Subject: Stem clamp terminal for our vacuum contactors

Hello,

We build medium-voltage vacuum contactors and need a clamp terminal that joins the copper stem of the vacuum bottle to a flexible shunt. It carries the pole current for years and comes off only when a bottle is changed. We expect to use about 6,000 a year.

The stem is plain, 17.46 mm (11/16 in) in diameter to h7, with 20 mm free for the clamp. The shunt ends in a flat lug, square to the stem, which also runs on beneath the stem's end. The lug has an M12 or 1/2 in stud 85.5 mm from the stem's axis and a 1/4 in locating pin 29.5 mm from it, both on one centre line.

The rating is 400 A at 5 kV and 60 Hz, with 6 kA for one second in a fault. At full current the terminal may run no more than 50 K above the air in the cabinet, which is dry and reaches 40 °C. The shunt can pull sideways on the stud with 200 N, and the terminal must not turn on the stem.

Barriers stand on both sides, so please keep within 140 mm long, 50 mm wide and 28 mm high from the lug's face, fastener included, and 600 g. Round the outside edges, as the next pole is close. The fitter reaches in only from the front, the end away from the shunt, with ordinary hand tools and a torque wrench. The terminal must slide on and off by hand and must not mark the stem.

This is a middle-priced product: we pay for a sound joint, not for looks. We know you as a forging and machining shop without a foundry for conductor metals. We also want no hand fitting at the bench.

Regards,
Purchasing, contactor division

**Design reasoning**

**What the joint has to do**

The terminal has two joints: a round one on the stem and a flat one on the lug. The flat one is an ordinary bolted lap. The stem joint is the hard one. It must slide by hand when slack, then press hard enough to carry 400 A and resist turning.

The 200 N pull acts 85.5 mm from the stem's axis, so the grip must hold 200 × 0.0855 = 17 N m. The stem is copper and may be soft, so the pressure must be spread.

**Gripping the stem**

| Option | For | Against |
|---|---|---|
| Split ring, one pinch bolt | One body, one bolt, pressure all round | The metal must bend and spring back |
| Separate cap, two bolts | Soft copper would do | A second machined piece, and two bolts to tighten evenly |
| Set screws | Cheapest | They dent the stem and press the bore on one side only |
| Soldered joint | Lowest resistance | Does not come off for a bottle change |

The split ring wins. Its slit could open to the front, with the bolt across the width, but then the head faces a barrier. I put the slit on one side and run the bolt lengthwise, so its head faces the fitter.

**A jaw that can move**

The lug runs on under the stem, so a full-height jaw would rub on it. A relief lifts the jaw 9.5 mm off the contact face and leaves it 15.9 mm high. This also makes it easier to bend. I estimate 2.25 kN at the bolt to close the jaw on the thinnest stem. A ring 25.4 mm high would need about 1.6 times that, 3.6 kN, out of the 6.3 kN the bolt gives.

The relief's wall slants back 15 degrees across the width. A square wall would put its inner corner right at the section opposite the slit, where bending is greatest. Slanted, the corner lies at least 7 mm behind that section.

The bore is 17.50 to 17.51 mm after plating, which gives 0.04 to 0.068 mm of play on an h7 stem. Between its chamfers it grips over 13.5 mm. The slit is 2.4 mm wide and closes by only about 0.2 mm on a stem, so the stem is the stop.

**The bolt and the grip it gives**

A 1/4-20 screw sits 14.5 mm from the centre line. Its clearance hole leaves just over 2 mm to the bore, at the slit's broken lips, and about 3.7 mm to the outside. An M8 with a 9 mm hole would leave under 2 mm on each side, and its 18 mm conical washer would be wider than the jaw is high.

- Bolt pull at 8 N m: 8 / (0.2 × 0.00635) = 6.3 kN.
- Bolt stress: 6,300 / 20.5 = 307 MPa, about a third of the proof stress of an alloy steel socket screw.
- Force on the stem, by levers about the middle of the far wall: (6.3 − 2.25) × 29.7 / 15.2 = 7.9 kN on each half.
- Pressure on the stem: 7,900 / (17.5 × 13.5) = 33 MPa. On the tightest fit, where I estimate only 1.3 kN to close the jaw, it is 41 MPa. Both are below the 70 MPa or so at which soft copper yields.
- Holding torque at a friction of 0.3: 2 × 0.3 × 7,900 × 0.0087 = 41 N m. At 0.2 it is still 27 N m.

The 1 1/2 in length puts about 16 mm of thread in the body, over two diameters. A 1 3/4 in bolt would stick out of the step above the tongue.

Copper settles under load, and a joint that slackens at 400 A can overheat and start a fire. A split lock washer is flat long before 6.3 kN and then makes up little. The bolt therefore pulls through a conical spring washer, 14 mm across and 1.5 mm thick, with a stiffness of about 21.5 kN/mm. With 0.4 mm of cone it is flat at 8.6 kN, so at 6.3 kN it has 0.1 mm of travel left. If the copper settles by 0.02 mm, the pull drops by about 0.4 kN, or 7%. The washer sits on a flat milled 2 mm into the front; a shallower one would run out at the rounded corner and leave part of the washer's rim in the air.

**Metal that conducts and springs**

The wall opposite the slit is about 12.8 mm thick and 15.9 mm high. Closing the jaw puts 2,250 × 29.7 / 434 = 154 MPa of bending into it, plus 11 MPa of direct compression. Local peaks are higher: I estimate 237 MPa at full torque.

Copper left soft by forging yields at about 70 MPa and would stay bent. Forged brass yields at around 150 MPa and has roughly a quarter of pure copper's conductivity. Copper CuCr1Zr, quenched and aged, yields at 270 MPa or more and keeps about 75% of pure copper's conductivity.

**Tongue and current path**

The tongue is 9.5 mm thick. Beside the 13.5 mm stud hole about 290 mm² remains, so 400 A gives 1.4 A/mm². A 6 kA fault gives 21 A/mm² and warms that section by about 3 K in one second. The stud hole clears M12 and 1/2 in; the pin hole is 6.4 mm.

I allow 3 W in all: under 1 W in the metal and the rest in the two joints. The lug covers the underside and leaves about 110 cm² to the air; at 8 W/m²K that is 3 / (0.011 × 8) = 34 K.

**Forged blank, machined joints**

A solid block 121 × 45 × 25.4 mm weighs 1.2 kg, for a body of about 0.50 kg. A forging starts from 28 mm bar, 143 mm long, at 0.78 kg. At 6,000 a year I choose the dies.

| Piece | Material | Process | What it asks of the shape |
|---|---|---|---|
| Body | Copper CuCr1Zr, silver plated | Upset, hot forged, aged, milled in three set-ups, tumbled, plated | 3° draft, 10° on the relief's wall, rounded corners, 1 mm of stock under the contact face |
| Pinch bolt | Bolt steel 42CrMo4, zinc plated and baked | Bought, socket head cap screw 1/4-20 UNC × 1 1/2 | A stock length |
| Conical spring washer | Spring steel, mechanically zinc plated | Bought, M6 to DIN 6796, whose hole also passes 1/4 in | A flat seat over 14 mm wide |

The contact face is milled first and is the datum for the rest. The relief's wall would cut across the bore, so a 21 mm flat-bottomed hole clears it and the bore drill starts in full metal. The pinch hole is clear to 0.5 mm past the slit and tapped beyond, so the bolt pulls the jaw instead of screwing into it. The bore is finished after slitting, because the ring may spring when cut. It is bored 0.02 mm over its plated size, for 0.01 mm of silver on each side.

**Putting it together**

1. Gauge the bore and thread after plating.
2. Put the conical washer on the bolt, hollow side away from the head, pass the bolt through the jaw and run it in finger tight.
3. On site, slide the clamp on until the stem fills the jaw, and fit the stud's nut loosely.
4. Steady the block, torque the pinch bolt to 8 N m with a 3/16 in hexagon bit, then tighten the stud.

From finger tight, the bolt takes about 0.4 turn to bring the jaw onto the stem and load the washer.

**Check against the brief**

- Stem, stud and pin: met. The tongue's holes lie 85.5 and 29.5 mm from the bore's axis, and the jaw needs 15.9 mm of the 20 mm of stem.
- Size: met, 126 × 44.8 × 25.4 mm with the bolt finger tight, within 140 × 50 × 28 mm.
- Mass: met, 520 g of the 600 g allowed.
- Turning under 200 N: not yet shown. At the nominal pull it is 17 N m against 27 to 41 N m. But a torque wrench can leave the pull a quarter low, at 4.7 kN; the stem then feels 4.8 kN, and a friction of 0.2 holds only 2 × 0.2 × 4,800 × 0.0087 = 17 N m. Before release the pull at 8 N m and the friction must be measured, the torque set anew from them, and the grip tested.
- 50 K rise at 400 A: to be tested; estimate 34 K.
- 6 kA for one second: about 3 K in the tongue; the joints are to be tested.
- 5 kV: not shown; it needs a voltage test in the contactor, between its barriers.
- Front access, ordinary tools: met for the pinch bolt; to be tested for the stud's nut, which sits behind the block. The spanner must pass over the block and beside the stem, so the buyer must first tell us what room there is.
- On and off by hand: met by the play, at least 0.04 mm; the spring-back is to be tested on the loosest fit.
- Stem unmarked: to be tested; the pressure is low and the slit's inner lips are broken.
- Rounded edges: partly missed. The forged rims have 2 mm rounds, and the bolt has a round head with a hexagon socket, because a hexagon head would turn its corners to the next pole. But the slit, the washer's flat and the rim of the contact face are only tumbled. Before release those body edges must be rounded with a form cutter, at some cost in machining time. They cross drafted and slanted faces, so the cutter's radius and path have still to be worked out, and the model doesn't have these rounds. At the side the washer's rim comes within 0.1 mm of its flat's edge, so the body must also grow there by the round's radius before the dies are cut; the 50 mm leaves room for it.
- No foundry, no hand fitting: met; the body is forged, bored to size by machine and tumbled.
- Price: not costed. The ageing is a real extra expense, paid for the spring in the jaw.

**Weak spots**

- On an empty bore, more than about 3 N m bends the jaw for good. The fitting instructions must say so.
- On the loosest fit the peak stress is about 0.88 of yield, so each batch needs a hardness check after ageing.
- The conical washer has only 0.1 mm of travel left at full torque, and thread friction must keep the bolt from turning. Stock washers vary in height, and one of 1.8 mm is almost flat at 6.3 kN, so each batch is gauged and must stand at least 1.85 mm high when free. How far the copper settles over years of heating and cooling is to be tested.
- The brief gives no switching shock. If the stem moves, the clamp's mass to one side of it calls for an endurance test.

design.py (build123d, millimetres) builds the pieces and their assembly, and ends with product, the parts list, where each made piece names the folder of its shop programs. Its other words: bodies: what moves as one, the first standing still; joints: a tree, each at 0 in the pose drawn; holds_by: the pair that keeps a setting, or hand, or load; springs: their two ends; order: each copy with the way it comes from, and how far; show: about six seconds of the product at work; comes_out: pulls right out; part_of: the larger machine; limbs: a latch, tab or flap that bends as part of its piece; yearly: how many are made in a year; spec: the ratings, loads, sizes and flows of such a product; tools: tool points with their payload.

FILE: design.py
"""Stem clamp terminal for a vacuum interrupter: 11/16 in stem, 400 A."""
from math import degrees, radians, sqrt, tan

from build123d import *


# Body: x from the tongue's tip, y from the centre line, z from the contact face
LENGTH, WIDTH = 121, 45  # at the foot of the draft
HEIGHT = 25.4
TONGUE_T = 9.5
STEP_X = 79.5
RELIEF_X = 96.5  # on the side of the slit
RELIEF_SKEW = 15  # the relief slants back, so that it leaves no notch in the wall that bends
RELIEF_PLANE = Plane(Location((RELIEF_X, -WIDTH / 2, 0), (90, RELIEF_SKEW, 0)))
SHOULDER_R = 26
TIP_R = 3
CORNER_R = 3.5
STEP_R = 3
EDGE_R = 2

# Hot forged instead of sand cast, as the shop pours no high-conductivity copper
DRAFT = 3
RELIEF_DRAFT, RELIEF_R = 10, 2.5  # the die leaves the relief's wall leaning and its corners round
FACE_STOCK = 1

STEM_D, STEM_TOL = 17.46, 0.018  # the interrupter's 11/16 in stem, taken as h7
PLAY, PLATING = 0.04, 0.01  # least play on the stem after plating, and the silver on each side
BORE_X = 99.5
BORE_D, BORE_TOL = STEM_D + PLAY + 2 * PLATING, 0.01
BORE_CHAMFER = 1.6
MOUTH_D, MOUTH_CHAMFER = 21, 0.8  # the lower mouth is cleared of the relief's wall and chamfered
SLIT_W = 2.4
LIP_D, LIP_Y = 6, -6.2  # a scallop breaks both lips of the slit inside the bore
STUD_X, STUD_D = 14, 13.5  # bar or lug on an M12 or 1/2 in stud
PIN_X, PIN_D = 70, 6.4  # plain, for a 1/4 in locating pin

# Pinch bolt: socket head cap screw 1/4-20 UNC, ASME B18.3, with no corners towards the next pole
BOLT_Y, BOLT_Z = -14.5, 17
BOLT_D, BOLT_PITCH = 6.35, 1.27
BOLT_L, THREAD_L = 38.1, 25.4  # 1 1/2 in with 1 in of thread
HEAD_D, HEAD_H, HEAD_R = 9.5, 6.35, 0.6
SOCKET_AF, SOCKET_H = 4.76, 3.1  # 3/16 in key
HEAD_TURN = 15
SEAT_X, SEAT_W = 118, 15  # flat for the washer, deep enough to carry its rim at the rounded corner
CLEAR_D = 6.8  # through the jaw; the thread lies beyond the slit
THREAD_X = BORE_X - SLIT_W / 2 - 0.5  # the clearance hole runs on past the slit and leads the bolt in

# Conical spring washer M6, DIN 6796, 1.9 high when free, with the bolt finger tight
WASHER_ID, WASHER_OD, WASHER_T, WASHER_H = 6.6, 14, 1.5, 1.9
WASHER_R = 4.5  # here the bolt head and the seat face each other
WASHER_GIVE = 0.3  # at the bolt's full pull, which leaves 0.1 of travel for settling copper
HEAD_X = SEAT_X + WASHER_H

# The bolt loads the washer and bends the jaw until the stem stops it; on an empty bore it stays finger tight
HINGE_Y = 9.5  # the ring bends all round, so the jaw turns about a line just behind the bore
JAW_SWING = degrees((PLAY + BORE_TOL + STEM_TOL) / HINGE_Y)  # on the thinnest stem in the widest bore
TIGHT_TURN = 360 * (WASHER_GIVE + (HINGE_Y - BOLT_Y) * radians(JAW_SWING)) / BOLT_PITCH
SLACK_TURN = -360
OUT_TURN = -360 * BOLT_L / BOLT_PITCH


def outline():
    """The body in plan, with its far corner cut back."""
    side = WIDTH / 2
    shoulder = (LENGTH, side - SHOULDER_R + sqrt(SHOULDER_R**2 - (LENGTH - BORE_X) ** 2))
    with BuildSketch() as plan:
        with BuildLine():
            Polyline((BORE_X, side), (0, side), (0, -side), (LENGTH, -side), shoulder)
            RadiusArc((BORE_X, side), shoulder, SHOULDER_R)
        make_face()
        fillet(plan.vertices().group_by(Axis.X)[0], TIP_R)
        fillet(plan.vertices().group_by(Axis.X)[-1], CORNER_R)
    return plan.sketch


def make_forging():
    """The body as forged and trimmed, with stock under the contact face."""
    step_top = STEP_X + (HEIGHT - TONGUE_T) * tan(radians(DRAFT))
    relief_top = (TONGUE_T + FACE_STOCK) * tan(radians(RELIEF_DRAFT))
    with BuildPart() as forging:
        with BuildSketch(Plane.XY.offset(-FACE_STOCK)):
            add(outline())
        extrude(amount=HEIGHT + FACE_STOCK, taper=DRAFT)
        # Step down to the tongue
        with BuildSketch(Plane.XZ) as step:
            Polygon((0, TONGUE_T), (STEP_X, TONGUE_T), (step_top, HEIGHT), (LENGTH, HEIGHT), (0, 2 * HEIGHT), align=None)
            fillet(step.vertices().filter_by_position(Axis.X, STEP_X, BORE_X), STEP_R)
        extrude(amount=WIDTH, both=True, mode=Mode.SUBTRACT)
        # Relief that lifts the jaw off the mounting plane
        with BuildSketch(RELIEF_PLANE) as relief:
            Polygon((-WIDTH, -FACE_STOCK), (0, -FACE_STOCK), (relief_top, TONGUE_T), (WIDTH, TONGUE_T), (WIDTH, -HEIGHT), align=None)
            fillet(relief.vertices().filter_by_position(Axis.X, 0, RELIEF_R), RELIEF_R)
        extrude(amount=LENGTH, both=True, mode=Mode.SUBTRACT)
        # The upper and the lower rim are each one tangent chain, from the tip round the block
        fillet(forging.edges().filter_by(Axis.Y).sort_by(Axis.X)[:2], EDGE_R)
    return forging.part


def make_body():
    forging = make_forging()
    with BuildPart() as body:
        add(forging)
        # Contact face
        split(bisect_by=Plane.XY)
        # Stem bore, chamfered at both mouths
        with Locations((BORE_X, 0, HEIGHT)):
            CounterSinkHole(BORE_D / 2, BORE_D / 2 + BORE_CHAMFER, counter_sink_angle=90)
        with Locations(Location((BORE_X, 0, 0), (180, 0, 0))):
            Hole(MOUTH_D / 2, TONGUE_T)
        with Locations(Location((BORE_X, 0, TONGUE_T), (180, 0, 0))):
            CounterSinkHole(BORE_D / 2, BORE_D / 2 + MOUTH_CHAMFER, counter_sink_angle=90)
        # Tongue holes
        with Locations((STUD_X, 0, TONGUE_T)):
            Hole(STUD_D / 2)
        with Locations((PIN_X, 0, TONGUE_T)):
            Hole(PIN_D / 2)
        # Flat for the washer, milled out over the side so that no thin lip stays round it
        with Locations((SEAT_X, BOLT_Y + SEAT_W / 2, 0)):
            Box(LENGTH, WIDTH, HEIGHT, align=(Align.MIN, Align.MAX, Align.MIN), mode=Mode.SUBTRACT)
        # Pinch hole: clear to just past the slit, then tapped through to the step
        with Locations(Plane.YZ.offset(LENGTH)), Locations((BOLT_Y, BOLT_Z)):
            Hole(CLEAR_D / 2, LENGTH - THREAD_X)
            Hole(BOLT_D / 2)
        # Slit
        with Locations((BORE_X, 0, 0)):
            Box(SLIT_W, WIDTH, HEIGHT, align=(Align.CENTER, Align.MAX, Align.MIN), mode=Mode.SUBTRACT)
        with Locations((BORE_X, LIP_Y, HEIGHT)):
            Hole(LIP_D / 2)
    return body.part


def make_bolt():
    shank, head, tip = BOLT_D / 2, HEAD_D / 2, BOLT_PITCH / 2
    with BuildPart() as bolt:
        with BuildSketch(Plane.XZ) as profile:
            Polygon((0, -BOLT_L), (shank - tip, -BOLT_L), (shank, tip - BOLT_L), (shank, 0), (head, 0),
                    (head, HEAD_H), (0, HEAD_H), align=None)
            fillet(profile.vertices().group_by(Axis.Y)[-1].sort_by(Axis.X)[-1:], HEAD_R)
        revolve(axis=Axis.Z)
        with BuildSketch(Plane.XY.offset(HEAD_H - SOCKET_H)):
            RegularPolygon(SOCKET_AF / 2, 6, major_radius=False)
        extrude(amount=HEAD_H, mode=Mode.SUBTRACT)
    return bolt.part


def make_spring_washer():
    inner, outer = WASHER_ID / 2, WASHER_OD / 2
    with BuildPart() as washer:
        with BuildSketch(Plane.XZ):
            Polygon((inner, WASHER_H - WASHER_T), (outer, 0), (outer, WASHER_T), (inner, WASHER_H), align=None)
        revolve(axis=Axis.Z)
    return washer.part


if __name__ == "__main__":
    assembly = Compound(children=[
        Location((0, 0, 0)) * make_body(),  # Body-1
        Location((SEAT_X, BOLT_Y, BOLT_Z), (0, 90, 0)) * make_spring_washer(),  # Spring washer-1
        Location((HEAD_X, BOLT_Y, BOLT_Z), (0, 90, HEAD_TURN)) * make_bolt(),  # Bolt-1
    ])

product = {
    "name": "Vacuum interrupter stem clamp",
    "yearly": 6000,
    "part_of": "vacuum contactor",
    "pieces": {
        # Quenched and aged to a yield of 270 MPa or more, so that the jaw springs back
        "Body": {"folder": "body", "material": "copper CuCr1Zr", "finish": "silver",
                 "threads": [{"male": False, "d": BOLT_D, "pitch": BOLT_PITCH,
                              "from": [THREAD_X, BOLT_Y, BOLT_Z], "to": [STEP_X, BOLT_Y, BOLT_Z]}]},
        "Bolt": {"bought": "socket head cap screw 1/4-20 UNC x 1 1/2", "material": "bolt steel 42CrMo4", "finish": "zinc steel",
                 "threads": [{"male": True, "d": BOLT_D, "pitch": BOLT_PITCH, "from": [0, 0, THREAD_L - BOLT_L], "to": [0, 0, -BOLT_L]}]},
        "Spring washer": {"bought": "conical spring washer M6, DIN 6796", "material": "spring steel", "finish": "zinc steel"},
    },
    "bodies": {"body": ["Body-1", "Spring washer-1"], "bolt": ["Bolt-1"]},
    # Thread friction under preload keeps the setting; the bolt leaves its thread after 13 turns and then pulls straight out
    "joints": [{"name": "pinch", "type": "screw", "on": "body", "moves": "bolt", "at": [HEAD_X, BOLT_Y, BOLT_Z], "axis": [-1, 0, 0],
                "pitch": BOLT_PITCH, "range": [OUT_TURN, TIGHT_TURN], "comes_out": True, "holds_by": ["Spring washer-1", "Bolt-1"]}],
    "springs": [{"copy": "Spring washer-1", "from": ["jaw", [SEAT_X, BOLT_Y + WASHER_R, BOLT_Z]], "to": ["bolt", [HEAD_X, BOLT_Y + WASHER_R, BOLT_Z]]}],
    "limbs": [{"name": "jaw", "of": "Body-1", "box": [[BORE_X, -WIDTH, 0], [LENGTH, WIDTH, 2 * HEIGHT]],
               "at": [BORE_X, HINGE_Y, BOLT_Z], "axis": [0, 0, -1], "range": [0, JAW_SWING]}],
    # The bolt is screwed in over its last 16 mm
    "order": [
        {"put": ["Body-1"]},
        {"group": "pinch bolt", "steps": [{"put": ["Bolt-1"]}, {"put": ["Spring washer-1"], "from": [-1, 0, 0], "travel": BOLT_L + 2}]},
        {"put": ["@pinch bolt"], "from": [1, 0, 0], "travel": BOLT_L + 2},
    ],
    "show": [
        {"move": {"pinch": TIGHT_TURN, "jaw": JAW_SWING}, "seconds": 2},
        {"move": {"pinch": 0, "jaw": 0}, "seconds": 1},
        {"move": {"pinch": SLACK_TURN}, "seconds": 2},
    ],
    "spec": {"volts": 5000, "amps": 400, "hz": 60, "ka": 6, "watts_lost": 3, "grams": 520,
             "size": [HEAD_X + HEAD_H, WIDTH, HEIGHT],
             "loads": [{"joint": "pinch", "newton_metres": 8}],
             "mates": [["Body-1", "lug M12", [STUD_X, 0, 0], [0, 0, -1]],
                       ["Body-1", "interrupter stem 11/16 in", [BORE_X, 0, HEIGHT], [0, 0, -1]]],
             "swap": {"pull": [0, 0, -1], "grip": "Body-1", "release": "pinch", "live": False, "tools": True}},
}
